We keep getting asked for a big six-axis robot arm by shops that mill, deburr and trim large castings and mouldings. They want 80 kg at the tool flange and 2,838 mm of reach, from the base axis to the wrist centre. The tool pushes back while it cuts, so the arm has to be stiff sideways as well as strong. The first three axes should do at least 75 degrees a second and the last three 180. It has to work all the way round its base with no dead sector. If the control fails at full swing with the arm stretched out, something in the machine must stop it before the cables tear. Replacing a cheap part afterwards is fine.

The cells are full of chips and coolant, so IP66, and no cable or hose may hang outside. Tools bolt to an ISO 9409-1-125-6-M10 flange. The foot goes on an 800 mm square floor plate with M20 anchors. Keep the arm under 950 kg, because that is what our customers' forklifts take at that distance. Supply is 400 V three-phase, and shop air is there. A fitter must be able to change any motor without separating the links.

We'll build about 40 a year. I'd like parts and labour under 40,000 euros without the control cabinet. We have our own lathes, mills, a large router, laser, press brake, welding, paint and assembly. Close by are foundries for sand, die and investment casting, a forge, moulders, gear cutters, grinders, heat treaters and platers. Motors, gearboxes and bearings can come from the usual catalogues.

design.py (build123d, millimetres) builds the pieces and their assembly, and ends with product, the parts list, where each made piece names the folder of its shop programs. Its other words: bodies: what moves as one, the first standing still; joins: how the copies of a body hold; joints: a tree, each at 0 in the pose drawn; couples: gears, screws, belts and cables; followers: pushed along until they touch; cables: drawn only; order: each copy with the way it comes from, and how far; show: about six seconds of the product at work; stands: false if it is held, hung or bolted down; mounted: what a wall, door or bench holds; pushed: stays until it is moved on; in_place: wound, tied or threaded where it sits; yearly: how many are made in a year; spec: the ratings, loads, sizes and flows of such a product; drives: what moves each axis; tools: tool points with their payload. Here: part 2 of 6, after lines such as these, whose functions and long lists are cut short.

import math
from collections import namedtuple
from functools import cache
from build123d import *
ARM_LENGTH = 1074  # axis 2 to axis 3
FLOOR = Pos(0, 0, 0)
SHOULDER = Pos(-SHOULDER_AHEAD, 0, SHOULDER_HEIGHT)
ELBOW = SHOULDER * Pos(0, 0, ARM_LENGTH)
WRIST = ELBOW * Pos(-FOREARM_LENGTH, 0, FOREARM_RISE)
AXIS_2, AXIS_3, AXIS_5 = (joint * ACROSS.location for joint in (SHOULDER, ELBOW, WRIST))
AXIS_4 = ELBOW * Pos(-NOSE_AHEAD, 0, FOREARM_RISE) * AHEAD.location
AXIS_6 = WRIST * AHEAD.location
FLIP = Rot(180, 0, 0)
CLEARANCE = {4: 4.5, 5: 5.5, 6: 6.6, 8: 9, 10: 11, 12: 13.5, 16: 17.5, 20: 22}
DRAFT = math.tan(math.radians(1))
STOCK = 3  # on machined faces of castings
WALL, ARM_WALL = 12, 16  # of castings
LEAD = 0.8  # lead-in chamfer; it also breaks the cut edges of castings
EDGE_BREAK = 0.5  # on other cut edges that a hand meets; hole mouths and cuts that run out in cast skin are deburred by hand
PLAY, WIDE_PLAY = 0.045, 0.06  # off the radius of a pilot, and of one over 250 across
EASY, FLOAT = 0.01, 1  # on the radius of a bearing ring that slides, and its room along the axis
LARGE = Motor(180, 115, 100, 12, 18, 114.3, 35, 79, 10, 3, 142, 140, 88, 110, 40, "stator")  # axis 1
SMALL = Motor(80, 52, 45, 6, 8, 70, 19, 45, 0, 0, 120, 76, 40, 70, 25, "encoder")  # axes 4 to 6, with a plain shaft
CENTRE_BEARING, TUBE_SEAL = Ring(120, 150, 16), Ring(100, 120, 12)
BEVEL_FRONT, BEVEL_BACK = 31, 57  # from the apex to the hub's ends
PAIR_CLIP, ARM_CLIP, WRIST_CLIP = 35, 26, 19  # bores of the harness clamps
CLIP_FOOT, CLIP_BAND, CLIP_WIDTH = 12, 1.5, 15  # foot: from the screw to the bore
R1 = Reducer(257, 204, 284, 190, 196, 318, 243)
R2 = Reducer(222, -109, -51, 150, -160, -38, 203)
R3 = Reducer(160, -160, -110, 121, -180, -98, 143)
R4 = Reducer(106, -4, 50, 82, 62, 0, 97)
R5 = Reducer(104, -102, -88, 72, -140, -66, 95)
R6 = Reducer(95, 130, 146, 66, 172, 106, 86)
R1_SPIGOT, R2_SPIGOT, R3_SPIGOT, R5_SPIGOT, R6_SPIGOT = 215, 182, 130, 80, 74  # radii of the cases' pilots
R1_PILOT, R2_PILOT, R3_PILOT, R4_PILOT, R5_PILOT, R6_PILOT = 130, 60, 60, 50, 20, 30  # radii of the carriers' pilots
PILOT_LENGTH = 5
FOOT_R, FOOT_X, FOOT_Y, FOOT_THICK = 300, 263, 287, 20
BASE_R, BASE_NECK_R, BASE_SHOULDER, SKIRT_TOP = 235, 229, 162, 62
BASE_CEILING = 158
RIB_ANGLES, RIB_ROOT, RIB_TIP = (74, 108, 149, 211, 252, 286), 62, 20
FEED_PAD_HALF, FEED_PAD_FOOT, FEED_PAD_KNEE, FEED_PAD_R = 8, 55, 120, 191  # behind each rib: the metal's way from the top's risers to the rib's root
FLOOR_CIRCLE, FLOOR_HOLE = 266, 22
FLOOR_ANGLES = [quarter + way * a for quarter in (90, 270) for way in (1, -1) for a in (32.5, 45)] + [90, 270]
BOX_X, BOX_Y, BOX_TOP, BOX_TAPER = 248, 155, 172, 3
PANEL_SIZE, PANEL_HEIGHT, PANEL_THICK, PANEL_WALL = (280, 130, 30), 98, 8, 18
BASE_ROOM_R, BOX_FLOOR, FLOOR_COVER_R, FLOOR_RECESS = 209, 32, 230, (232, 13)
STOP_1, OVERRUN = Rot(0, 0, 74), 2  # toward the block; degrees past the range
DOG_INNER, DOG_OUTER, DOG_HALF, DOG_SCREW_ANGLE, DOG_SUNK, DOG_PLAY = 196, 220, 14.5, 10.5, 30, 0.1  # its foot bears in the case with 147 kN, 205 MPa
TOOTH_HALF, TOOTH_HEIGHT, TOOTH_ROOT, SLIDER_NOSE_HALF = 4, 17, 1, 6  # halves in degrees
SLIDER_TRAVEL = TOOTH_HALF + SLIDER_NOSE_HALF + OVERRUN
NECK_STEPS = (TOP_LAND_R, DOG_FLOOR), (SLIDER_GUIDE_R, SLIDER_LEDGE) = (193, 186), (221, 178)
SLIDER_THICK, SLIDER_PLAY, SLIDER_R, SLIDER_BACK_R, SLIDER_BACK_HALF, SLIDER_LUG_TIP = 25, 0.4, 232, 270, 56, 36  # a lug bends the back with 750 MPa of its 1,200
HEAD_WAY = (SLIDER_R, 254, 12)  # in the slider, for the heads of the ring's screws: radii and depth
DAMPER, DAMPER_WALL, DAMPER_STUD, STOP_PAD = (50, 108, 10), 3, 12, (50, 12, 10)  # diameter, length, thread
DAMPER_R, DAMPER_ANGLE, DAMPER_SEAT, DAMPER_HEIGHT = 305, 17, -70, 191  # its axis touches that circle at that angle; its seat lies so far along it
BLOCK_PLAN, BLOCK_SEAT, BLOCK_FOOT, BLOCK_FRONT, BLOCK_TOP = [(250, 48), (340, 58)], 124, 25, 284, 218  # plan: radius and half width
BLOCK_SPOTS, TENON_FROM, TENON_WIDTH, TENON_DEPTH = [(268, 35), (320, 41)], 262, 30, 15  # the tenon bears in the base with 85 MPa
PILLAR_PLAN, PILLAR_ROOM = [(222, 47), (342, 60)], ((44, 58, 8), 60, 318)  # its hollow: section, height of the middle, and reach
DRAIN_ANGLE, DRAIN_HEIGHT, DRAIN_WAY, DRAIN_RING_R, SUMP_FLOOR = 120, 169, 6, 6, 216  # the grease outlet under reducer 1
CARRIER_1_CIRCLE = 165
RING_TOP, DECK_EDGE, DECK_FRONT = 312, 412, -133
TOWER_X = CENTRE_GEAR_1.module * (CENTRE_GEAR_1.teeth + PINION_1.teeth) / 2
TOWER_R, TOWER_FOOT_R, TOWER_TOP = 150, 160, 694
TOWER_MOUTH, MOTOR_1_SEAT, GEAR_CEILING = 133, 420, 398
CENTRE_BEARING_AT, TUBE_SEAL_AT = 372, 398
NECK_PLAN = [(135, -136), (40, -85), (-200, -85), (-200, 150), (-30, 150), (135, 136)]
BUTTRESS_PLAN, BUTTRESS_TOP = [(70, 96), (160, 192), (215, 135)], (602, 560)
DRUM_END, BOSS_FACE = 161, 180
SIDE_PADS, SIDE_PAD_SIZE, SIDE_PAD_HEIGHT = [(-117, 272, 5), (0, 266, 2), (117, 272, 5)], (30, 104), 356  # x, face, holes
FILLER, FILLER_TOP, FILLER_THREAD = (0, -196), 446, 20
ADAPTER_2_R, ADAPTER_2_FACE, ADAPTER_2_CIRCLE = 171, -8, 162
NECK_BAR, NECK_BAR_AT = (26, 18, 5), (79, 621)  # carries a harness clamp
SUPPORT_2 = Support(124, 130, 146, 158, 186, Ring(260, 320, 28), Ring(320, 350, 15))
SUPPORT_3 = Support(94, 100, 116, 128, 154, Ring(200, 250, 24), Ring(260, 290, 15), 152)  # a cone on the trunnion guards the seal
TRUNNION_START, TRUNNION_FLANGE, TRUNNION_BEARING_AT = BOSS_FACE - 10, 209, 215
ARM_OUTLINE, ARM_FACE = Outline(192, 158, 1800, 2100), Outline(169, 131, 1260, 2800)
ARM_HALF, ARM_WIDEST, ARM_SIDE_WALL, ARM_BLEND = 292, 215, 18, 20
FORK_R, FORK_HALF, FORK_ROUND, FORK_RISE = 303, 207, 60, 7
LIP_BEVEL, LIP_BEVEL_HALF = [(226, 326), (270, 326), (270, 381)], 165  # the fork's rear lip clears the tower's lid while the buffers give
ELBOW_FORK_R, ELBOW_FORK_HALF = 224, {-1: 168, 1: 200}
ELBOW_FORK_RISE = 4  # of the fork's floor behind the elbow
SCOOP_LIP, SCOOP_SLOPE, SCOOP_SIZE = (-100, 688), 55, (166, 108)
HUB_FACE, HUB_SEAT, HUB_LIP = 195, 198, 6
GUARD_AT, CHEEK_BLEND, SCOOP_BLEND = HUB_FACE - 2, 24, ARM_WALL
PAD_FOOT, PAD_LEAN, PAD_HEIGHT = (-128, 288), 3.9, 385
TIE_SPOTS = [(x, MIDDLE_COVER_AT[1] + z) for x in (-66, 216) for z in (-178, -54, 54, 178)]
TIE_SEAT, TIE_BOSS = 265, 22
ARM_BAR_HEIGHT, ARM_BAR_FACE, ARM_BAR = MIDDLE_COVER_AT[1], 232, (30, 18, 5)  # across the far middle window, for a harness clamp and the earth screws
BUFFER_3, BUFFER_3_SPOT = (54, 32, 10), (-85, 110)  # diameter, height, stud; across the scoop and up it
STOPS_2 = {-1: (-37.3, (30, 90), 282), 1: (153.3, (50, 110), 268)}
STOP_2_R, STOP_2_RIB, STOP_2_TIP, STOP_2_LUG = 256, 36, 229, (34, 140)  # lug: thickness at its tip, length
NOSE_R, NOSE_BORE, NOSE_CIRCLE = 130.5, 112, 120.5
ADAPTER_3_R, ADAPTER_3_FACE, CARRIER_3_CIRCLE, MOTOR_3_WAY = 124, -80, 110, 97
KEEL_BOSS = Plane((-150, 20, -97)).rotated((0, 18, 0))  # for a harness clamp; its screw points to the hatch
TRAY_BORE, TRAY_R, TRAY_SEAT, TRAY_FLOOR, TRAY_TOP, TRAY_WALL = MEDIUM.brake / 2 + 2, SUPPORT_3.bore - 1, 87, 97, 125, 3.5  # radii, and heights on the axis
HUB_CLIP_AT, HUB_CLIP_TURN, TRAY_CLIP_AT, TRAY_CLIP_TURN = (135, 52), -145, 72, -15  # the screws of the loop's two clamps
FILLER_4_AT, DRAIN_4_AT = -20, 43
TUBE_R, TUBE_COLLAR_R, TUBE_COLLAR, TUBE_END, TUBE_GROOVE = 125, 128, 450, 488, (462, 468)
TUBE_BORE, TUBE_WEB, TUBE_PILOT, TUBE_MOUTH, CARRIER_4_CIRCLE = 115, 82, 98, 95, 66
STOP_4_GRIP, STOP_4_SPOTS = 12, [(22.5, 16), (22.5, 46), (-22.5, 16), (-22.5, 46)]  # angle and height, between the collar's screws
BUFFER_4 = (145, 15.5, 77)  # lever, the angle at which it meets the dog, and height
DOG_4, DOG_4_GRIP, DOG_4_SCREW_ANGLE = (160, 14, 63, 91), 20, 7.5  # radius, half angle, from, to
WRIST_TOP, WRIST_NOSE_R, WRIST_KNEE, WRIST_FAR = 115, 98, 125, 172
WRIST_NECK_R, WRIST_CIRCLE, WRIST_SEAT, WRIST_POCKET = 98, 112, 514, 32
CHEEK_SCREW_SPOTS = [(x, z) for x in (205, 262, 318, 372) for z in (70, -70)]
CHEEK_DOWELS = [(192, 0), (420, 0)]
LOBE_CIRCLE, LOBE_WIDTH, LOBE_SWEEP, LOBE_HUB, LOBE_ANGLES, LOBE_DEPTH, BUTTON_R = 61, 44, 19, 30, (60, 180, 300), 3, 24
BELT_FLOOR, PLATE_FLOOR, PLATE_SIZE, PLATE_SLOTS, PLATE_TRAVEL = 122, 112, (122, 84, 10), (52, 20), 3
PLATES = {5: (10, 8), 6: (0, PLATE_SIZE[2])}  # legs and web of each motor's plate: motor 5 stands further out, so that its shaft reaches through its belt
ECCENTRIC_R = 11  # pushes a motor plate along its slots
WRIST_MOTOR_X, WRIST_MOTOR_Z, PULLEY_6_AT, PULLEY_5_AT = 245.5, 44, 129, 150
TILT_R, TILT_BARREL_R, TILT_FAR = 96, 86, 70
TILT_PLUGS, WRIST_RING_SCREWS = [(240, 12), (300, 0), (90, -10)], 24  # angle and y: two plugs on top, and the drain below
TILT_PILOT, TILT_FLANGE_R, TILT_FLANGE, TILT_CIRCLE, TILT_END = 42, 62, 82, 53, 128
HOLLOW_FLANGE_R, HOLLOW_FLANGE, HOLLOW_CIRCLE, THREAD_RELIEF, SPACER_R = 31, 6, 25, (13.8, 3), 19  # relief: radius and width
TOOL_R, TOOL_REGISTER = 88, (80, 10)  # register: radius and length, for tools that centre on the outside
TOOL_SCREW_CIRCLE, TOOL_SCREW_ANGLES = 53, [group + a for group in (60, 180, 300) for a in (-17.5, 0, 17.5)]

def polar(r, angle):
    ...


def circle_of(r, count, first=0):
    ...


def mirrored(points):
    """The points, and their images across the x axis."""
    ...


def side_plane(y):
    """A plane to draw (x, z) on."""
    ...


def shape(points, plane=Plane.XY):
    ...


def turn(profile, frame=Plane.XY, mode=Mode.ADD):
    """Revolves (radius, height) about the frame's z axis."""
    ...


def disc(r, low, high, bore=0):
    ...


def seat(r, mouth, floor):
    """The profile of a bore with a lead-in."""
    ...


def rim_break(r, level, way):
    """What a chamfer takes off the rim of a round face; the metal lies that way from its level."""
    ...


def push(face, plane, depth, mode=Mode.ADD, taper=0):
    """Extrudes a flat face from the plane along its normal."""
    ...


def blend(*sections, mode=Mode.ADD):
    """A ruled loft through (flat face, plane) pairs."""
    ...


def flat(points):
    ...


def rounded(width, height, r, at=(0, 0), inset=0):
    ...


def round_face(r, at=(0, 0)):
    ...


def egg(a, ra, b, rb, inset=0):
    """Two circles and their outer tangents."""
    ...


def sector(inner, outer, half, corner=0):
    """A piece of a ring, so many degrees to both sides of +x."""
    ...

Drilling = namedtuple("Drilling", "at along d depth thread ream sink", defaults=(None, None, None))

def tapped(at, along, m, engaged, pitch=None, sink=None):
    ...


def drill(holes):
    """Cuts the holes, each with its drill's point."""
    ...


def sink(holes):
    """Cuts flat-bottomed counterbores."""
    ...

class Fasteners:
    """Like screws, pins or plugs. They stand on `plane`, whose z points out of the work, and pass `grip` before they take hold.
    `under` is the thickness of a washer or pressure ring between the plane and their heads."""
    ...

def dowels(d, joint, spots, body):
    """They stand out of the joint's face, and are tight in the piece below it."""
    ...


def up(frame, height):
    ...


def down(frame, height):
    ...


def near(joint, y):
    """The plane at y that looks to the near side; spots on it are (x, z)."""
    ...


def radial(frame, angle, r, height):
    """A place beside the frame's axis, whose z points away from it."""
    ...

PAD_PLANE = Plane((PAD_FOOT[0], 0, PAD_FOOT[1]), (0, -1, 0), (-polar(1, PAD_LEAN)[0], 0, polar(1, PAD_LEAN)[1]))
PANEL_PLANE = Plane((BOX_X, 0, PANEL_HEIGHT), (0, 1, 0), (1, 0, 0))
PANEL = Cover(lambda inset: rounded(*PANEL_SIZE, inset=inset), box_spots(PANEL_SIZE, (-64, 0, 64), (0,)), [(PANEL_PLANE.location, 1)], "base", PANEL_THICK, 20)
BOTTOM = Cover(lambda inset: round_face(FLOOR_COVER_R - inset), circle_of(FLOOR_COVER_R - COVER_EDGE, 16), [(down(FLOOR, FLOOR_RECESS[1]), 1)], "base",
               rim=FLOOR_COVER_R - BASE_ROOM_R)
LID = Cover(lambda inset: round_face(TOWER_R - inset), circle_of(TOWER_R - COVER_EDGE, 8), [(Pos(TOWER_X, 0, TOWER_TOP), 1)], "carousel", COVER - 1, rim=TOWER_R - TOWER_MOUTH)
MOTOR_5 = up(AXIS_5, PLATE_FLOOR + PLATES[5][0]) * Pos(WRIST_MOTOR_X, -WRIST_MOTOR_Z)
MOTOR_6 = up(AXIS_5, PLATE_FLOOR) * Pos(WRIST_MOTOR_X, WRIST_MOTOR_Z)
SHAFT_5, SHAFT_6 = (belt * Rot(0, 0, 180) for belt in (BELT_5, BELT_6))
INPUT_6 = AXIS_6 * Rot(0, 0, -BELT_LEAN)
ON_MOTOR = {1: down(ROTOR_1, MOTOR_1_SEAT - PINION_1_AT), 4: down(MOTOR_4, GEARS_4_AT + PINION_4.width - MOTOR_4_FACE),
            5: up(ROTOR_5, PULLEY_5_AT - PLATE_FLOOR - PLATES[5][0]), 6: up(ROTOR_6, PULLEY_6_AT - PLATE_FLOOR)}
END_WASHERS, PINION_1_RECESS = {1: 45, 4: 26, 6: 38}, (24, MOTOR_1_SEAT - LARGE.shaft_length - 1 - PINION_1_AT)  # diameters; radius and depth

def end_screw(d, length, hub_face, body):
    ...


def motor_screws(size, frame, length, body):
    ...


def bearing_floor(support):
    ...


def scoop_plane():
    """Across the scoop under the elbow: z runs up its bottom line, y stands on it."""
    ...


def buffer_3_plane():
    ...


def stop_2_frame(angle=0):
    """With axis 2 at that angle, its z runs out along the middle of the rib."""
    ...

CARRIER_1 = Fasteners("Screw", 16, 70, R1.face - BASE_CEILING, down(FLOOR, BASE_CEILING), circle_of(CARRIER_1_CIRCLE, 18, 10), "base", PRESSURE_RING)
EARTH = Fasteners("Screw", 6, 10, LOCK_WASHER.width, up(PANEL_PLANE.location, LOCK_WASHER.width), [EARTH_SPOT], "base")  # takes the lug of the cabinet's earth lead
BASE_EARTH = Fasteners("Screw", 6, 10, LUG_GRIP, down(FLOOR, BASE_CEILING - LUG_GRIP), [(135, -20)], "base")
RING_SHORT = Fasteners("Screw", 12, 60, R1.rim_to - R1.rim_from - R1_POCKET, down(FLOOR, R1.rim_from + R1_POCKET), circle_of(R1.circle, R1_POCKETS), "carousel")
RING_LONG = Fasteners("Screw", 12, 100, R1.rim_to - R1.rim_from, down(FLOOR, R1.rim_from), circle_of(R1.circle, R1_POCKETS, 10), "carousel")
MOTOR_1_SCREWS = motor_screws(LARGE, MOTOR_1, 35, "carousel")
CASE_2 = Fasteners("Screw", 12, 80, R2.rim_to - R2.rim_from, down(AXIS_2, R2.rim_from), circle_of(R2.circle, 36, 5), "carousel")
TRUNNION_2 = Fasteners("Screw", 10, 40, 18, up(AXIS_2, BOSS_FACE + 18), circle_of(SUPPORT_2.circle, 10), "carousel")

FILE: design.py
CHEEK_SCREWS = Fasteners("Screw", 10, 45, 27, near(WRIST, R5.face - 27), CHEEK_SCREW_SPOTS, "forearm")
CARRIER_5 = Fasteners("Screw", 10, 40, 25, near(WRIST, R5.face - 25), [polar(LOBE_CIRCLE - 2, lobe + a) for lobe in LOBE_ANGLES for a in (-20, 0, 20)], "forearm")
MOTOR_5_SCREWS, MOTOR_6_SCREWS = (motor_screws(SMALL, frame, 16, "forearm") for frame in (MOTOR_5, MOTOR_6))
SLOT_SPOTS = [(s * PLATE_SLOTS[0], t * PLATE_SLOTS[1]) for s in (1, -1) for t in (1, -1)]
PLATE_5_SCREWS, PLATE_6_SCREWS = (Fasteners("Screw", 6, length, sum(PLATES[axis]), up(frame, PLATES[axis][1]), SLOT_SPOTS, "forearm")
                                  for axis, frame, length in ((5, MOTOR_5, 30), (6, MOTOR_6, 20)))
ECCENTRIC_X = WRIST_MOTOR_X - PLATE_SIZE[0] / 2 - ECCENTRIC_R
ECCENTRIC_SCREWS = Fasteners("Screw", 6, 20, PLATE_SIZE[2], up(AXIS_5, PLATE_FLOOR + PLATE_SIZE[2]), [(ECCENTRIC_X, way * WRIST_MOTOR_Z) for way in (1, -1)], "forearm")
CASE_5 = Fasteners("Screw", 8, 30, R5.rim_to - R5.rim_from, down(AXIS_5, R5.rim_from), circle_of(R5.circle, WRIST_RING_SCREWS, 7.5), "tilt")
CASE_6 = Fasteners("Screw", 8, 30, R6.rim_to - R6.rim_from, up(AXIS_6, R6.rim_to), circle_of(R6.circle, WRIST_RING_SCREWS, 7.5), "tilt")
TILT_SCREWS = Fasteners("Screw", 6, 25, TILT_FLANGE - TILT_FAR, up(AXIS_5, TILT_FLANGE), circle_of(TILT_CIRCLE, 8, 22.5), "tilt")
TOOL_SCREWS = Fasteners("Screw", 8, 30, 15, up(AXIS_6, R6.face + 15), [polar(TOOL_SCREW_CIRCLE, a) for a in TOOL_SCREW_ANGLES], "flange")
END_SCREWS = {1: end_screw(12, 30, down(ON_MOTOR[1], PINION_1_RECESS[1]), "rotor 1"), 4: end_screw(6, 20, down(ON_MOTOR[4], 0), "rotor 4"),
              6: end_screw(10, 25, down(INPUT_6, BEVEL_FRONT), "input 6")}  # drawn up to 20, 6 and 15 kN
PULLEY_SCREWS = Fasteners("Screw", 5, 12, 6, up(SHAFT_6, PULLEY_6_AT + HOLLOW_FLANGE + 6), circle_of(HOLLOW_CIRCLE, 6, 30), "hollow shaft")  # they grip with 100 N m

# A dowel clocks each reducer's case and carrier, so that every link goes back where it was. It is tight in the reducer, and slides in a radial slot of the link
CASE_PINS = {1: dowels(12, up(FLOOR, R1.rim_to), [polar(R1.circle, -5)], "carousel"), 2: dowels(8, up(AXIS_2, R2.rim_to), [(-R2.circle, 0)], "carousel"),
             3: dowels(12, down(AXIS_3, R3.rim_from), [polar(R3.circle, -135)], "upper arm"), 4: dowels(8, down(AXIS_4, R4.rim_from), [(R4.circle, 0)], "elbow"),
             5: dowels(8, up(AXIS_5, R5.rim_to), [(R5.circle, 0)], "tilt"), 6: dowels(8, down(AXIS_6, R6.rim_from), [(R6.circle, 0)], "tilt")}
CASE_4_PIN_PLAY = 0.1  # no cutter reaches the gear case's floor, so this dowel has a round hole with room on its radius
CARRIER_PINS = {1: dowels(12, down(FLOOR, R1.face), [(-CARRIER_1_CIRCLE, 0)], "base"), 2: dowels(12, down(AXIS_2, R2.face), [(90, 0)], "upper arm"),
                3: Fasteners("Dowel", 8, 40, 28, up(AXIS_3, R3.back + 28), [polar(CARRIER_3_CIRCLE - 3, -11.25)], "elbow"),
                4: dowels(8, up(AXIS_4, R4.face), [(CARRIER_4_CIRCLE, 0)], "forearm"), 5: dowels(8, down(AXIS_5, R5.face), [(LOBE_CIRCLE, 0)], "forearm"),
                6: dowels(8, up(AXIS_6, R6.face), [(45, 0)], "flange")}
COLLAR_PIN = dowels(8, AXIS_4, [(NOSE_CIRCLE, 0)], "elbow")
WRIST_PIN = dowels(8, up(AXIS_4, TUBE_END), [(WRIST_CIRCLE, 0)], "forearm")
CHEEK_PINS = dowels(8, near(WRIST, R5.face), CHEEK_DOWELS, "forearm")

DOG = down(STOP_1 * Rot(0, 0, 180), R1.rim_from)
DOG_SCREWS = Fasteners("Screw", 10, 40, 19, up(DOG, 19 - DOG_SUNK), [polar((DOG_INNER + DOG_OUTER) / 2, way * DOG_SCREW_ANGLE) for way in (1, -1)], "carousel")
BLOCK_SCREWS = Fasteners("Screw", 16, 60, BLOCK_FOOT, up(STOP_1, BLOCK_SEAT + BLOCK_FOOT), mirrored(BLOCK_SPOTS), "base")  # a damper pulls two of them with 36 kN each
STOP_4_SCREWS = [Fasteners("Screw", 10, 25, STOP_4_GRIP, radial(AXIS_4, angle, NOSE_R + STOP_4_GRIP, height), [(0, 0)], "elbow") for angle, height in STOP_4_SPOTS]
DOG_4_SCREWS = [Fasteners("Screw", 10, 40, DOG_4_GRIP, radial(AXIS_4, 180 + way * DOG_4_SCREW_ANGLE, TUBE_R + DOG_4_GRIP, BUFFER_4[2]), [(0, 0)], "forearm") for way in (1, -1)]

# Every gear room has a filler and a drain. Both are opened, so that no pressure stands on the seals, and the fresh grease drives the old out.
# Reducers 1 and 4 are filled through the rooms of their spur gears and emptied at their other end: 1 from its sump through the base, 4 through the collar's underside.
# Reducers 5 and 6 share the room of the mitre gears. Channels lead from the plugs on the arm's hub into reducer 3; each plug of axis 4 lies under a wider one
DRAIN_1 = Fasteners("Plug", 10, 10, -1, radial(FLOOR, DRAIN_ANGLE, BASE_NECK_R - 1, DRAIN_HEIGHT), [(0, 0)], "base")
SUMP = Plane((*polar(CARRIER_1_CIRCLE, DRAIN_ANGLE), R1.face))
GREASE_2 = Fasteners("Plug", 12, 10, 0, down(AXIS_2, R2.face - PILOT_LENGTH), circle_of(46, 2, 90), "upper arm")
CHANNELS_3, CHANNEL = [polar(138.5, angle) for angle in (90, 180)], 5
GREASE_4 = Fasteners("Plug", 8, 10, -1.5, radial(AXIS_4, 90, NOSE_BORE - 1.5, FILLER_4_AT), [(0, 0)], "elbow")
DRAIN_4 = Fasteners("Plug", 8, 10, -1.5, radial(AXIS_4, 180, R4.rim - 1.5, DRAIN_4_AT), [(0, 0)], "elbow")
NOSE_PLUG = Fasteners("Plug", 12, 10, -2, radial(AXIS_4, 90, NOSE_R - 2, FILLER_4_AT), [(0, 0)], "elbow")
COLLAR_PLUG = Fasteners("Plug", 12, 10, -2, radial(AXIS_4, 180, NOSE_R - 2, DRAIN_4_AT), [(0, 0)], "elbow")
GREASE_5 = [Fasteners("Plug", 16, 10, 2, radial(AXIS_5, angle, TILT_R + 2, y), [(0, 0)], "tilt") for angle, y in TILT_PLUGS]

# Each axis is at zero when a gauge's two pins enter a hole on either side of the joint: its axis, the holes' angle, and their radius and height
ZERO_HOLES = {1: (FLOOR, 145, (BASE_NECK_R, 170), (R1.rim, 298)), 2: (AXIS_2, 125, (R2.rim, 140), (ARM_OUTLINE.shoulder, 228)), 3: (AXIS_3, -25, (SUPPORT_3.boss + 2, 142), (ARM_OUTLINE.elbow, 228)),
              4: (AXIS_4, 90, (NOSE_R, 30), (TUBE_R, 74)), 5: (AXIS_5, 90, (WRIST_TOP, -150), (R5.rim, -75)), 6: (AXIS_6, 180, (R6.rim, 119), (TOOL_R, 182))}


def zero_hole(axis, link, home):
    """link: which of the joint's two holes."""
    frame, angle, *spots = ZERO_HOLES[axis]
    mouth = Plane(home.inverse() * radial(frame, angle, *spots[link]))
    return Drilling(mouth.origin, -mouth.z_dir, 3.8, 6, None, 4)


class Clip:
    """A harness clamp with its screw. It stands on `place`, with its loop toward x; the cables run along y."""

    def __init__(self, bore, place, body):
        self.bore, self.place, self.body = bore, place, body
        self.screw = Fasteners("Screw", 6, 12, 2 * CLIP_BAND, up(place, 2 * CLIP_BAND), [(0, 0)], body)

    def at(self, along):
        return (self.place * Pos(CLIP_FOOT + self.bore / 2, along, CLIP_BAND + self.bore / 2)).position


# The harness is clamped on both sides of every joint, so that no twist reaches a plug
CLIPS = {"base pair": Clip(PAIR_CLIP, Pos(20, -70, BASE_CEILING) * FLIP * Rot(0, 0, 90), "base"),
         "neck": Clip(PAIR_CLIP, Pos(NECK_BAR_AT[0], 25, NECK_BAR_AT[1] + NECK_BAR[1] / 2) * Rot(0, 0, 180), "carousel"),
         "base": Clip(ARM_CLIP, Pos(0, 75, BASE_CEILING) * FLIP * Rot(0, 0, -90), "base"),
         "drum": Clip(ARM_CLIP, up(AXIS_2, ADAPTER_2_FACE) * Rot(0, 0, -90) * Pos(105, 0), "carousel"),
         "shoulder": Clip(ARM_CLIP, up(AXIS_2, bearing_floor(SUPPORT_2) + HUB_LIP) * Pos(8, -172), "upper arm"),
         "arm": Clip(ARM_CLIP, up(AXIS_2, ARM_BAR_FACE) * Pos(58, -ARM_BAR_HEIGHT) * Rot(0, 0, 180), "upper arm"),
         "elbow hub": Clip(ARM_CLIP, up(AXIS_3, bearing_floor(SUPPORT_3) + HUB_LIP) * Pos(*polar(*HUB_CLIP_AT)) * Rot(0, 0, HUB_CLIP_TURN), "upper arm"),
         "tray": Clip(ARM_CLIP, up(AXIS_3, TRAY_FLOOR) * Rot(0, 0, TRAY_CLIP_TURN) * Pos(TRAY_CLIP_AT, 0), "elbow"),
         "keel": Clip(ARM_CLIP, ELBOW * KEEL_BOSS.location * Rot(0, 0, 180), "elbow"),
         "wrist": Clip(WRIST_CLIP, near(WRIST, PLATE_FLOOR - WALL) * Pos(378, 21.5) * Rot(0, 0, -90), "forearm")}


def clip_holes(body, home):
    return [hole for clip in CLIPS.values() if clip.body == body for hole in clip.screw.tapped(home)]


# ---------------------------------------------------------------- base

def foot_outline(inset=0):
    with BuildSketch() as sketch:
        Circle(FOOT_R - inset)
        Rectangle(2 * (FOOT_X - inset), 2 * (FOOT_Y - inset), mode=Mode.INTERSECT)
    return sketch.sketch


def box_plan(inset, face):
    return flat([(0, inset - BOX_Y), (face, inset - BOX_Y), (face, BOX_Y - inset), (0, BOX_Y - inset)])


def rib_plan(reach, inset):
    root, tip = BASE_R - 13, FOOT_R - 7
    half = [(r, (RIB_ROOT + (RIB_TIP - RIB_ROOT) * (r - root) / (tip - root)) / 2 - inset) for r in (root, reach)]
    return flat(mirrored(half))


def pillar_plan(z):
    """The pillar under the stop block, at that height"""
    (root, root_half), (tip, tip_half), wider = *PILLAR_PLAN, 1.2 * DRAFT * (BLOCK_SEAT - z)
    return flat(mirrored([(root, root_half + wider), (tip + wider, tip_half + wider)])).moved(STOP_1)


@cache
def base_skin():
    level = Plane.XY.offset
    with BuildPart() as skirt:
        turn([(0, FOOT_THICK), (FOOT_R - 3, FOOT_THICK), (BASE_R - 3, SKIRT_TOP + 1), (0, SKIRT_TOP + 1)])
        blend((rounded(2 * FOOT_X - 6, 2 * FOOT_Y - 6, 4), level(FOOT_THICK)), (rounded(2 * BASE_R - 2, 2 * BASE_R - 2, 4), level(SKIRT_TOP + 1)), mode=Mode.INTERSECT)
        for angle in (50, 130, 230, 310):  # pockets for the floor bolts
            push(flat([(240, -48), (310, -88), (310, 88), (240, 48)]), Plane.XY.rotated((0, 0, angle)).offset(FOOT_THICK), 50, Mode.SUBTRACT, taper=-4)
        for way in (1, -1):
            push(rounded(46, 90, 22, (0, way * (FLOOR_CIRCLE + 22))), level(FOOT_THICK), 50, Mode.SUBTRACT, taper=-4)
        push(flat([(BOX_X - 8, -BOX_Y + 5), (FOOT_R, -BOX_Y + 5), (FOOT_R, BOX_Y - 5), (BOX_X - 8, BOX_Y - 5)]), level(FOOT_THICK), 50, Mode.SUBTRACT, taper=-2)
    with BuildPart() as skin:
        push(foot_outline(), Plane.XY, FOOT_THICK, taper=2)
        turn([(0, 0), (BASE_R, 0), (BASE_R - 3, BASE_SHOULDER), (BASE_NECK_R, BASE_SHOULDER), (BASE_NECK_R - 1, R1.face), (0, R1.face)])
        add(skirt.part)
        for angle in RIB_ANGLES:
            turned = Plane.XY.rotated((0, 0, angle))
            blend((rib_plan(FOOT_R - 7, 0), turned.offset(FOOT_THICK - 1)), (rib_plan(BASE_R - 4, 3), turned.offset(BASE_SHOULDER - 1)))
        blend((box_plan(0, BOX_X + 2 * STOCK), level(FOOT_THICK - 1)), (box_plan(BOX_TAPER, BOX_X + STOCK), level(BOX_TOP)))  # connector box
        blend(*[(pillar_plan(z), level(z)) for z in (0, BLOCK_SEAT + STOCK)])
    return skin.part


@cache
def base_room():
    """The hollow of the base; the floor cover closes it"""
    with BuildPart() as room:
        turn([(0, -10), (BASE_ROOM_R, -10), (BASE_ROOM_R, 50), (BASE_ROOM_R - 2, BASE_CEILING - 16), (195, BASE_CEILING - STOCK), (TUBE_SEAL.bore / 2 - STOCK, BASE_CEILING - STOCK),
              (TUBE_SEAL.bore / 2 - STOCK, R1.face + 10), (0, R1.face + 10)])
        pad = [(BASE_ROOM_R + 1, FEED_PAD_FOOT), (BASE_ROOM_R + 1, BASE_CEILING), (FEED_PAD_R, BASE_CEILING), (FEED_PAD_R, FEED_PAD_KNEE)]
        for angle in RIB_ANGLES[1:]:  # the first rib lies in the pillar
            revolve(shape(pad, Plane.XZ.rotated((0, 0, angle - FEED_PAD_HALF))), Axis.Z, 2 * FEED_PAD_HALF, mode=Mode.SUBTRACT)
        push(box_plan(WALL + 4, BOX_X - PANEL_WALL), Plane.XY.offset(BOX_FLOOR), BASE_CEILING - 8 - BOX_FLOOR)
        (width, height, corner), middle, reach = PILLAR_ROOM
        push(rounded(height, width, corner), Plane(radial(STOP_1, 0, 0, middle)), reach)
    return room.part


def base_holes():
    floor = [Drilling(Vector(*polar(FLOOR_CIRCLE, a), 0), Vector(0, 0, 1), FLOOR_HOLE, FOOT_THICK + 1, sink=FLOOR_HOLE + 2 * EDGE_BREAK) for a in FLOOR_ANGLES]  # for M20 anchors
    pins = [Drilling(Vector(*polar(FLOOR_CIRCLE + 8, a), 0), Vector(0, 0, 1), 11.8, FOOT_THICK + 2, None, 12, 12 + 2 * EDGE_BREAK) for a in (51.25, 128.75, 231.25, 308.75)]
    tapped_holes = [hole for group in (EARTH, BASE_EARTH, BLOCK_SCREWS, PANEL.screws[0], BOTTOM.screws[0]) for hole in group.tapped(FLOOR)] + clip_holes("base", FLOOR)
    drain = [DRAIN_1.tapped(FLOOR)[0]._replace(depth=BASE_NECK_R - CARRIER_1_CIRCLE + 1), Drilling(SUMP.origin, -SUMP.z_dir, DRAIN_WAY, R1.face - DRAIN_HEIGHT)]
    return floor + pins + CARRIER_1.clear(FLOOR) + tapped_holes + drain + [zero_hole(1, 0, FLOOR)]


BASE_SPOT_R = 190  # the machined part of the ceiling
LEDGE_R = BASE_NECK_R - 0.5  # the drafted neck at the slider's ledge


def panel_seat():
    return rounded(2 * BOX_Y + 30, 170, 11, (0, 16))


def box_rim():
    """The sides and the top of the connector box's face."""
    return [(-BOX_Y, FOOT_THICK - 1 - PANEL_HEIGHT), (BOX_TAPER - BOX_Y, BOX_TOP - PANEL_HEIGHT), (BOX_Y - BOX_TAPER, BOX_TOP - PANEL_HEIGHT), (BOX_Y, FOOT_THICK - 1 - PANEL_HEIGHT)]


def block_seats():
    """The stop block's seat and the way for its tenon, each with the height of its floor"""
    length = 120
    return [(rounded(length, 150, 11, (BLOCK_PLAN[0][0] - 2 + length / 2, 0)), BLOCK_SEAT),
            (rounded(length, TENON_WIDTH, 11, (TENON_FROM - 12 + length / 2, 0)), BLOCK_SEAT - TENON_DEPTH - 1)]

def make_base():
    with BuildPart() as base:
        add(base_skin())
        add(base_room(), mode=Mode.SUBTRACT)
        turn(seat(FLOOR_RECESS[0], 0, FLOOR_RECESS[1]), mode=Mode.SUBTRACT)
        chamfer(base.faces().sort_by(Axis.Z)[0].outer_wire().edges(), LEAD)
        turn(disc(BASE_SPOT_R, BASE_CEILING - 6, BASE_CEILING), mode=Mode.SUBTRACT)
        turn(seat(R1_PILOT, R1.face, R1.face - PILOT_LENGTH - 1), mode=Mode.SUBTRACT)
        turn(seat(TUBE_SEAL.bore / 2, R1.face - PILOT_LENGTH - 1, BASE_CEILING - 1), mode=Mode.SUBTRACT)
        for r, floor in NECK_STEPS:
            turn(disc(BASE_R, floor, R1.face, r), mode=Mode.SUBTRACT)
        for r, level in ((SLIDER_GUIDE_R, DOG_FLOOR), (LEDGE_R, SLIDER_LEDGE)):
            turn(rim_break(r, level, -1), mode=Mode.SUBTRACT)
        for face, floor in block_seats():
            push(face, Plane(up(STOP_1, floor)), BLOCK_SEAT + 2 * STOCK - floor, Mode.SUBTRACT)
        push(panel_seat(), PANEL_PLANE, 3 * STOCK, Mode.SUBTRACT)
        rim = base.faces().filter_by(Plane.YZ).filter_by_position(Axis.X, BOX_X - 0.1, BOX_X + 0.1).edges()
        chamfer(rim.sort_by(Axis.Z)[-3:], LEAD)
        push(PANEL.window(), PANEL_PLANE, -PANEL_WALL - 1, Mode.SUBTRACT)
        push(*CARRIER_PINS[1].slot(FLOOR), Mode.SUBTRACT)
        drill(base_holes())
    return base.part


# ---------------------------------------------------------------- hard stop of axis 1

def on_damper(out, along, turned=0):
    """A point in plan, so far outside the axis of the damper on the +y side and so far from its seat."""
    return tuple(Vector(DAMPER_R + out, DAMPER_SEAT + along).rotate(Axis.Z, DAMPER_ANGLE + turned))[:2]


def damper_plane(way):
    (x, y), (along_x, along_y) = on_damper(0, 0), polar(1, 90 + DAMPER_ANGLE)
    return Plane((x, way * y, DAMPER_HEIGHT), (0, 0, 1), (along_x, way * along_y, 0))


def slider_face():
    """A ring with a nose inside it for the dog. Its back carries two lugs, which meet the pads squarely."""
    r, pad = DAMPER[0] / 2, DAMPER[1] + STOP_PAD[1]
    lug = [on_damper(*corner, SLIDER_TRAVEL) for corner in ((SLIDER_R - DAMPER_R - 8, pad), (r, pad), (r, pad + SLIDER_LUG_TIP))] + [polar(SLIDER_R - 2, SLIDER_BACK_HALF)]
    with BuildSketch() as sketch:
        Circle(SLIDER_R)
        add(sector(SLIDER_GUIDE_R, SLIDER_BACK_R, SLIDER_BACK_HALF - 8))
        for way in (1, -1):
            add(flat([(x, way * y) for x, y in lug]))
        Circle(SLIDER_GUIDE_R + SLIDER_PLAY, mode=Mode.SUBTRACT)
        add(sector(DOG_INNER, SLIDER_R, SLIDER_NOSE_HALF))
        for radius, corner in ((SLIDER_BACK_R, 6), (SLIDER_GUIDE_R + SLIDER_PLAY, 1.2)):
            fillet([v for v in sketch.vertices() if abs(math.hypot(v.X, v.Y) - radius) < 0.01], corner)
    return sketch.sketch


NOSE_RELIEF = DOG_FLOOR - SLIDER_LEDGE + 0.5  # the nose passes over the slider's guide


def slider_holes():
    """In the lugs' tips; they hold it down while it is milled."""
    spot = on_damper(DAMPER[0] / 4, DAMPER[1] + STOP_PAD[1] + 0.75 * SLIDER_LUG_TIP, SLIDER_TRAVEL)
    return [Drilling(Vector(x, y, SLIDER_THICK), Vector(0, 0, -1), CLEARANCE[6], SLIDER_THICK + 0.5) for x, y in mirrored([spot])]


def make_stop_slider():
    inner, outer, depth = HEAD_WAY
    with BuildPart() as slider:
        push(slider_face(), Plane.XY, SLIDER_THICK)
        turn(disc(outer, SLIDER_THICK - depth, SLIDER_THICK, inner), mode=Mode.SUBTRACT)
        turn(disc(SLIDER_GUIDE_R + SLIDER_PLAY, 0, NOSE_RELIEF), mode=Mode.SUBTRACT)
        underside, *_, top = slider.faces().filter_by(Plane.XY).group_by(Axis.Z)
        chamfer([edge for face in (*underside, *top) for edge in face.outer_wire().edges()], EDGE_BREAK)
        drill(slider_holes())
    return slider.part


def dog_outline(play=0):
    return sector(DOG_INNER - play, DOG_OUTER + play, DOG_HALF + math.degrees(play / DOG_INNER), 3 + play)


def dog_holes():
    return DOG_SCREWS.clear(DOG), DOG_SCREWS.sunk(DOG, DOG_SUNK - DOG_SCREWS.grip)


def make_stop_dog():
    """Its foot is let into the reducer's case, so that its screws take no shear."""
    clear, counterbores = dog_holes()
    with BuildPart() as dog:
        push(dog_outline(), Plane.XY, -DOG_SUNK)
        chamfer(dog.faces().sort_by(Axis.Z)[0].edges(), LEAD)
        push(sector(DOG_INNER, DOG_OUTER, TOOTH_HALF), Plane.XY, TOOTH_HEIGHT)
        fillet(dog.edges().filter_by(GeomType.LINE).filter_by_position(Axis.Z, -0.1, 0.1).sort_by(SortBy.LENGTH)[-2:], TOOTH_ROOT)
        sink(counterbores)
        drill(clear)
    return dog.part


def block_outlines():
    """Tenon, foot and upright, from the bottom up, each with its lower and upper height."""
    back, foot_top, (x, y) = BLOCK_PLAN[1][0], BLOCK_SEAT + BLOCK_FOOT, on_damper(0, 0)
    tenon = [(r, TENON_WIDTH / 2 - PLAY) for r in (TENON_FROM, back)]
    upright = [(r, y + (r - x) * math.tan(math.radians(DAMPER_ANGLE))) for r in (BLOCK_FRONT, back)]
    return [(flat(mirrored(half)), low, high) for half, low, high in ((tenon, BLOCK_SEAT - TENON_DEPTH, BLOCK_SEAT), (BLOCK_PLAN, BLOCK_SEAT, foot_top), (upright, foot_top, BLOCK_TOP))]


def damper_holes():
    return [tapped(damper_plane(way).origin, -damper_plane(way).z_dir, DAMPER[2], DAMPER_STUD) for way in (1, -1)]


def make_stop_block():
    with BuildPart() as block:
        for outline, low, high in block_outlines():
            push(outline, Plane.XY.offset(low), high - low)
        chamfer(block.faces().sort_by(Axis.Z)[0].edges(), LEAD)
        drill(BLOCK_SCREWS.clear(STOP_1) + damper_holes())
    return block.part


def make_stop_damper():
    """A steel tube that folds at an even force; it is renewed after a crash."""
    (d, length, stud), cap = DAMPER, 4
    r, inside = d / 2, d / 2 - DAMPER_WALL
    return make_turned([(0, -DAMPER_STUD), (stud / 2, -DAMPER_STUD), (stud / 2, 0), (r, 0), (r, length), (stud / 2, length), (stud / 2, length - 1.6 * stud), (stud, length - 1.6 * stud),
                        (stud, length - cap), (inside, length - cap), (inside, cap), (0, cap)])


# ---------------------------------------------------------------- carousel

DRUM = Plane(AXIS_2)
TOWER = Plane((TOWER_X, 0, 0))


def ridge(middle, edge, half, low):
    """A cross-section in (y, z) whose top falls from the middle to both sides."""
    return flat([(-half, low), (half, low), (half, edge), (0, middle), (-half, edge)])


def plan_block(plan, low, section):
    with BuildPart() as block:
        push(plan, Plane.XY.offset(low), 400)
        push(section, Plane.YZ.offset(-400), 800, Mode.INTERSECT)
    return block.part


def buttress_plan(inset=0):
    points = [(x + inset * (k == 0) - inset * (k == 2), y - inset * (1.5 if k == 1 else 0.5)) for k, (x, y) in enumerate(BUTTRESS_PLAN)]
    return flat(mirrored(points))


def buttress_ridge(inset=0):
    (y0, y1), (z0, z1) = (BUTTRESS_PLAN[0][1], BUTTRESS_PLAN[1][1]), BUTTRESS_TOP
    fall = (z0 - z1) / (y1 - y0)
    return ridge(z0 + fall * y0 - inset, z0 - fall * (220 - y0) - inset, 220, 300)


def side_pad(x, face, way):
    return rounded(*SIDE_PAD_SIZE, 8, (x, SIDE_PAD_HEIGHT)), side_plane(way * face)


def filler_outline():
    return egg(FILLER, 27, (FILLER[0], -90), 32)


def stop_lug(way):
    """Sections of a lug on the drum; its face lies where the buffers' tips arrive"""
    (angle, _, tip), (thick, length) = STOPS_2[way], STOP_2_LUG
    frame, face = SHOULDER * stop_2_frame(angle), STOP_2_RIB / 2 + BUFFER_3[1]
    outline = lambda less: [(face + less, 190), (face + less, tip - less), (face + thick - less, tip - 14 - less), (face + 2.2 * thick - less, 130)]
    return [(flat([(-way * x, z) for x, z in outline(DRAFT * y)]), Plane(near(frame, y))) for y in (0, length)]


def motor_1_seat(inset=0):
    return rounded(LARGE.square + 24, LARGE.square + 24, 67, (TOWER_X, 0), inset)


@cache
def carousel_skin():
    with BuildPart() as deck:
        turn([(0, R1.rim_to), (R1.rim, R1.rim_to), (R1.rim, DECK_EDGE - 6), (R1.rim - 6, DECK_EDGE), (0, DECK_EDGE + 34)])
        push(flat([(DECK_FRONT, -300), (300, -300), (300, 300), (DECK_FRONT, 300), (DECK_FRONT - 7, 0)]), Plane.XY, 500, Mode.INTERSECT)
    with BuildPart() as foot:
        turn([(0, R1.rim_to), (R1.rim, R1.rim_to), (R1.rim, RING_TOP), (185, 396), (0, 416)])
        add(deck.part)
        add(plan_block(flat(NECK_PLAN), 390, ridge(TOWER_TOP - 5, TOWER_TOP - 15, 200, 300)))
        turn([(0, R2.rim_to + STOCK), (R2.rim + 5, R2.rim_to + STOCK), (R2.rim + 34, -270), (0, -270)], DRUM, Mode.SUBTRACT)  # way for reducer 2
    with BuildPart() as skin:
        add(foot.part)
        turn([(0, R2.rim_to), (R2.rim, R2.rim_to), (R2.rim + 1, 0), (R2.rim - 2, DRUM_END - 8), (R2.rim - 10, DRUM_END), (SUPPORT_2.boss + 1, DRUM_END), (SUPPORT_2.boss, BOSS_FACE),
              (0, BOSS_FACE)], DRUM)
        for way in STOPS_2:
            blend(*stop_lug(way))
        turn([(0, 302), (48, 308), (TOWER_FOOT_R, MOTOR_1_SEAT - 10), (TOWER_R, TOWER_TOP), (0, TOWER_TOP)], TOWER)
        add(plan_block(buttress_plan(), 395, buttress_ridge()))
        add(plan_block(filler_outline(), 405, ridge(FILLER_TOP + 10, FILLER_TOP + 2, 250, 300)))
        for x, face, _ in SIDE_PADS:
            for way in (1, -1):
                top, plane = side_pad(x, face, way)
                blend((top, plane), (rounded(*SIDE_PAD_SIZE, 8, (x, SIDE_PAD_HEIGHT), -DRAFT * (face + R2.rim_to)), side_plane(-way * (R2.rim_to + 2))))
    return skin.part


@cache
def carousel_room():
    """The gear room below the deck, and the cable room in tower, neck and drum"""
    with BuildPart() as bay:
        turn([(0, 320), (212, 320), (243, 338), (243, 390), (235, GEAR_CEILING), (0, GEAR_CEILING + 4)])
        push(flat([(-100, -300), (300, -300), (300, 300), (-100, 300)]), Plane.XY, 500, Mode.INTERSECT)
    with BuildPart() as gears:
        turn([(0, R1.rim_to - 10), (R1_SPIGOT - STOCK, R1.rim_to - 10), (R1_SPIGOT - STOCK, 338), (178, 368), (0, GEAR_CEILING)])
        add(bay.part)
        turn([(0, 320), (44, 320), (128, GEAR_CEILING - 1), (0, GEAR_CEILING - 1)], TOWER)
        turn([(0, CENTRE_BEARING_AT - 2), (90, CENTRE_BEARING_AT - 2), (98, 410), (0, 410)], mode=Mode.SUBTRACT)  # hub round the cable tube
        turn([(0, 360), (CENTRE_BEARING.outside / 2 - STOCK, 360), (CENTRE_BEARING.outside / 2 - STOCK, 385), (TUBE_SEAL.outside / 2 - STOCK, 385), (TUBE_SEAL.outside / 2 - STOCK, 407),
              (52, 407), (52, 430), (0, 430)])
        turn(disc(LARGE.pilot / 2 - STOCK, 390, 430), TOWER)
    with BuildPart() as neck:
        add(plan_block(offset(flat(NECK_PLAN), -WALL - 1, kind=Kind.INTERSECTION, mode=Mode.PRIVATE), MOTOR_1_SEAT - STOCK, ridge(TOWER_TOP - 18, TOWER_TOP - 28, 200, 300)))
        turn(disc(R2.rim + 22, -200, -14), DRUM, Mode.SUBTRACT)
        turn([(0, MOTOR_1_SEAT - STOCK), (TOWER_FOOT_R - WALL, MOTOR_1_SEAT - STOCK), (TOWER_R - WALL + 1, TOWER_TOP - 24), (TOWER_MOUTH, TOWER_TOP - 16), (TOWER_MOUTH, TOWER_TOP + 12),
              (0, TOWER_TOP + 12)], TOWER)
        add(plan_block(buttress_plan(WALL + 2), MOTOR_1_SEAT + 8, buttress_ridge(WALL + 2)))
        push(motor_1_seat(1), Plane.XY.offset(MOTOR_1_SEAT + STOCK), -20, Mode.SUBTRACT)
        push(rounded(*NECK_BAR, NECK_BAR_AT), side_plane(200), 400, Mode.SUBTRACT)
    with BuildPart() as room:
        add([gears.part, neck.part])
        turn([(0, -65), (R2_SPIGOT - STOCK, -65), (R2_SPIGOT - STOCK, -20), (196, -12), (208, 0), (207, 135), (197, DRUM_END - 15), (SUPPORT_2.bore + 12, DRUM_END - 15),
              (SUPPORT_2.bore + 2, DRUM_END), (SUPPORT_2.bore + 2, BOSS_FACE + 12), (0, BOSS_FACE + 12)], DRUM)
    return room.part


FILLER_SPOT_R, R2_SPIGOT_END, CENTRE_BEARING_ROOF = 19, -14, CENTRE_BEARING_AT + CENTRE_BEARING.width + FLOAT


def carousel_holes():
    pads = [tapped((x, way * face, SIDE_PAD_HEIGHT + (k - (count - 1) / 2) * (21 if count > 2 else 56)), (0, -way, 0), 8, 10) for x, face, count in SIDE_PADS for way in (1, -1)
            for k in range(count)]
    filler = [tapped((*FILLER, FILLER_TOP), (0, 0, -1), FILLER_THREAD, 14, 1.5)._replace(depth=52)]
    motor = MOTOR_1_SCREWS.tapped(FLOOR, through=MOTOR_1_SEAT - GEAR_CEILING + 2)
    located = [zero_hole(1, 1, FLOOR), zero_hole(2, 0, FLOOR)]
    screws = [hole for group in (RING_SHORT, RING_LONG, CASE_2, TRUNNION_2, LID.screws[0]) for hole in group.tapped(FLOOR)]
    return pads + filler + motor + screws + CLIPS["neck"].screw.tapped(FLOOR) + located


def make_carousel():
    with BuildPart() as carousel:
        add(carousel_skin())
        add(carousel_room(), mode=Mode.SUBTRACT)
        turn(seat(R1_SPIGOT, R1.rim_to, RING_TOP + 3), mode=Mode.SUBTRACT)
        turn(seat(CENTRE_BEARING.outside / 2 + EASY, CENTRE_BEARING_AT - 2, CENTRE_BEARING_ROOF), mode=Mode.SUBTRACT)
        turn(seat(TUBE_SEAL.outside / 2, CENTRE_BEARING_ROOF, TUBE_SEAL_AT + TUBE_SEAL.width), mode=Mode.SUBTRACT)
        push(motor_1_seat(), Plane.XY.offset(MOTOR_1_SEAT), 5, Mode.SUBTRACT)
        turn(seat(LARGE.pilot / 2, MOTOR_1_SEAT, GEAR_CEILING - 3), TOWER, Mode.SUBTRACT)
        turn(seat(R2_SPIGOT, R2.rim_to, R2_SPIGOT_END), DRUM, Mode.SUBTRACT)
        turn(seat(SUPPORT_2.pilot, BOSS_FACE, TRUNNION_START - 3), DRUM, Mode.SUBTRACT)
        turn(disc(FILLER_SPOT_R, FILLER_TOP, FILLER_TOP + 8), Plane((*FILLER, 0)), Mode.SUBTRACT)
        for axis in (1, 2):
            push(*CASE_PINS[axis].slot(FLOOR), Mode.SUBTRACT)
        drill(carousel_holes())
    return carousel.part


# ---------------------------------------------------------------- upper arm: two halves, side -1 the near one

def arm_outline(size, inset=0):
    """Both hubs, a hollow arc in front and a full one behind."""
    a, b, front, rear = size.shoulder - inset, size.elbow - inset, size.front + inset, size.rear - inset
    ends, arcs = [(Vector(0, 0), a), (Vector(0, ARM_LENGTH), b)], []
    for r, sign in ((front, 1), (rear, -1)):
        z = ((r + sign * a) ** 2 - (r + sign * b) ** 2 + ARM_LENGTH ** 2) / (2 * ARM_LENGTH)
        centre = Vector(-math.sqrt((r + sign * a) ** 2 - z * z), z)
        low, high = (centre + (hub - centre).normalized() * r for hub, _ in ends)
        arcs.append((low, centre + Vector(r, 0), high))
    with BuildSketch() as sketch:
        with BuildLine():
            ThreePointArc(arcs[0][0], (0, -a), arcs[1][0])
            ThreePointArc(*arcs[1])
            ThreePointArc(arcs[1][2], (0, ARM_LENGTH + b), arcs[0][2])
            ThreePointArc(*arcs[0][::-1])
        make_face()
    return sketch.sketch


def shoulder_fork_outline(r):
    """Round in front of the shoulder, and running on straight behind, where the tower passes."""
    start = Vector(*polar(r, 90 + FORK_RISE))
    end = start + Vector(*polar(450, FORK_RISE))
    with BuildSketch() as sketch:
        with BuildLine():
            ThreePointArc(start, (-r, 0), (0, -r))
            Polyline((0, -r), (end.X, -r), end, start)
        make_face()
    return sketch.sketch


def elbow_fork_outline(r):
    """Round under the elbow, and running on straight behind, where the housing's roof passes as the forearm swings over."""
    x, z = polar(r, ELBOW_FORK_RISE)
    return egg((0, ARM_LENGTH), r, (x, ARM_LENGTH + z), r)


def fork_gap(outline, r, half, corner, side):
    """The room between a cheek and the middle plane."""
    with BuildPart() as gap:
        blend((outline(r + 60 * DRAFT), side_plane(-side * 60)), (outline(r - half * DRAFT), side_plane(side * half)))
        rim = gap.faces().sort_by(Axis.Y)[-1 if side > 0 else 0].edges()
        fillet([edge for edge in rim if edge.center().Z > -r / 2 and edge.center().X < 300], corner)
    return gap.part


def scoop(side, grown):
    with BuildPart() as cut:
        with BuildSketch(scoop_plane().offset(-120)):
            with Locations((0, SCOOP_SIZE[1])):
                Ellipse(SCOOP_SIZE[0] + grown, SCOOP_SIZE[1] + grown, rotation=90 + 90 * side)
        extrude(amount=480)
    return cut.part


def arm_gaps(side, grown=0):
    return [fork_gap(shoulder_fork_outline, FORK_R + grown, FORK_HALF + grown, FORK_ROUND + grown, side),
            fork_gap(elbow_fork_outline, ELBOW_FORK_R + grown, ELBOW_FORK_HALF[side] + grown, 24 + grown, side), scoop(side, grown)]


def pad_outline(side, past=0):
    edge = ARM_WIDEST * DRAFT
    return flat([(side * past, edge + past * DRAFT), (-side * ARM_WIDEST, 0), (-side * ARM_WIDEST, PAD_HEIGHT), (side * past, PAD_HEIGHT - edge - past * DRAFT)])


def hub_frames(side):
    """Both joints' axes; heights on them count outward from the middle plane."""
    return [Plane((0, 0, z), (1, 0, 0), (0, side, 0)) for z in (0, ARM_LENGTH)]


def arm_hubs(side):
    """Radius and height of the faces on which the shoulder's and the elbow's hub meet their joint."""
    return [(168, -R2.face), (154, -R3.rim_from)] if side < 0 else [(SUPPORT_2.hub, HUB_FACE), (SUPPORT_3.hub, HUB_FACE)]


def stop_rib_outline(grown):
    half = STOP_2_RIB / 2 + grown
    return flat([(-half, STOP_2_TIP - grown), (half, STOP_2_TIP - grown), (half, FORK_R + 4), (-half, FORK_R + 4)])


@cache
def arm_skin(side, past=0):
    """past: how far it runs on beyond the middle plane."""
    shoulder, elbow = hub_frames(side)
    (shoulder_r, shoulder_face), (elbow_r, elbow_face) = arm_hubs(side)
    with BuildPart() as skin:
        blend(*[(arm_outline(ARM_OUTLINE, DRAFT * abs(y - ARM_WIDEST)), side_plane(side * y)) for y in (-past, ARM_WIDEST, ARM_HALF + 5)])
        with BuildPart(mode=Mode.INTERSECT):  # the long chamfers
            blend(*[(arm_outline(ARM_FACE, inset), side_plane(side * y)) for inset, y in ((-75, -past - 1), (-75, ARM_HALF - 75), (0, ARM_HALF))])
        fillet([edge for edge in skin.edges() if all(ARM_WIDEST + 1 < side * corner.Y < ARM_HALF - 1 for corner in edge.vertices())], ARM_BLEND)
        shoulder_gap, elbow_gap, hollow = arm_gaps(side)
        add(hollow, mode=Mode.SUBTRACT)
        fillet(skin.edges(Select.NEW).sort_by(SortBy.LENGTH)[-1], SCOOP_BLEND)
        push(pad_outline(side, past), PAD_PLANE, -20)
        with BuildPart(mode=Mode.SUBTRACT):
            add([shoulder_gap, elbow_gap])
            if side > 0:  # the far hub runs out into its cheek
                turn([(0, shoulder_face + 1), (shoulder_r - 2, shoulder_face + 1), (shoulder_r + CHEEK_BLEND, FORK_HALF + 1), (0, FORK_HALF + 1)], shoulder, Mode.SUBTRACT)
        blend(*[(flat([(x + 1.5 * DRAFT * y, z) for x, z in LIP_BEVEL]), side_plane(side * y)) for y in (-10, LIP_BEVEL_HALF)], mode=Mode.SUBTRACT)
        cone = [(shoulder_r + 1, FORK_HALF - 14)] if side < 0 else []
        turn([(0, shoulder_face), (shoulder_r, shoulder_face), *cone, (ARM_OUTLINE.shoulder - 4, FORK_HALF), (ARM_OUTLINE.shoulder - 4, FORK_HALF + 2), (0, FORK_HALF + 2)], shoulder)
        turn([(0, elbow_face), (elbow_r, elbow_face), (elbow_r + 1.5, ELBOW_FORK_HALF[side] + 2), (0, ELBOW_FORK_HALF[side] + 2)], elbow)
        if side < 0:
            turn([(0, 0), (BUFFER_3[0] / 2 + 1, 0), (64, -11), (0, -11)], buffer_3_plane())
            for spot in TIE_SPOTS:
                blend((round_face(TIE_BOSS, spot), side_plane(-TIE_SEAT - STOCK)), (round_face(TIE_BOSS + 1, spot), side_plane(-ARM_WIDEST - 1)))
        else:
            blend(*[(stop_rib_outline(DRAFT * y), Plane(near(stop_2_frame(), y))) for y in (-past, FORK_HALF + 2)])
    return skin.part
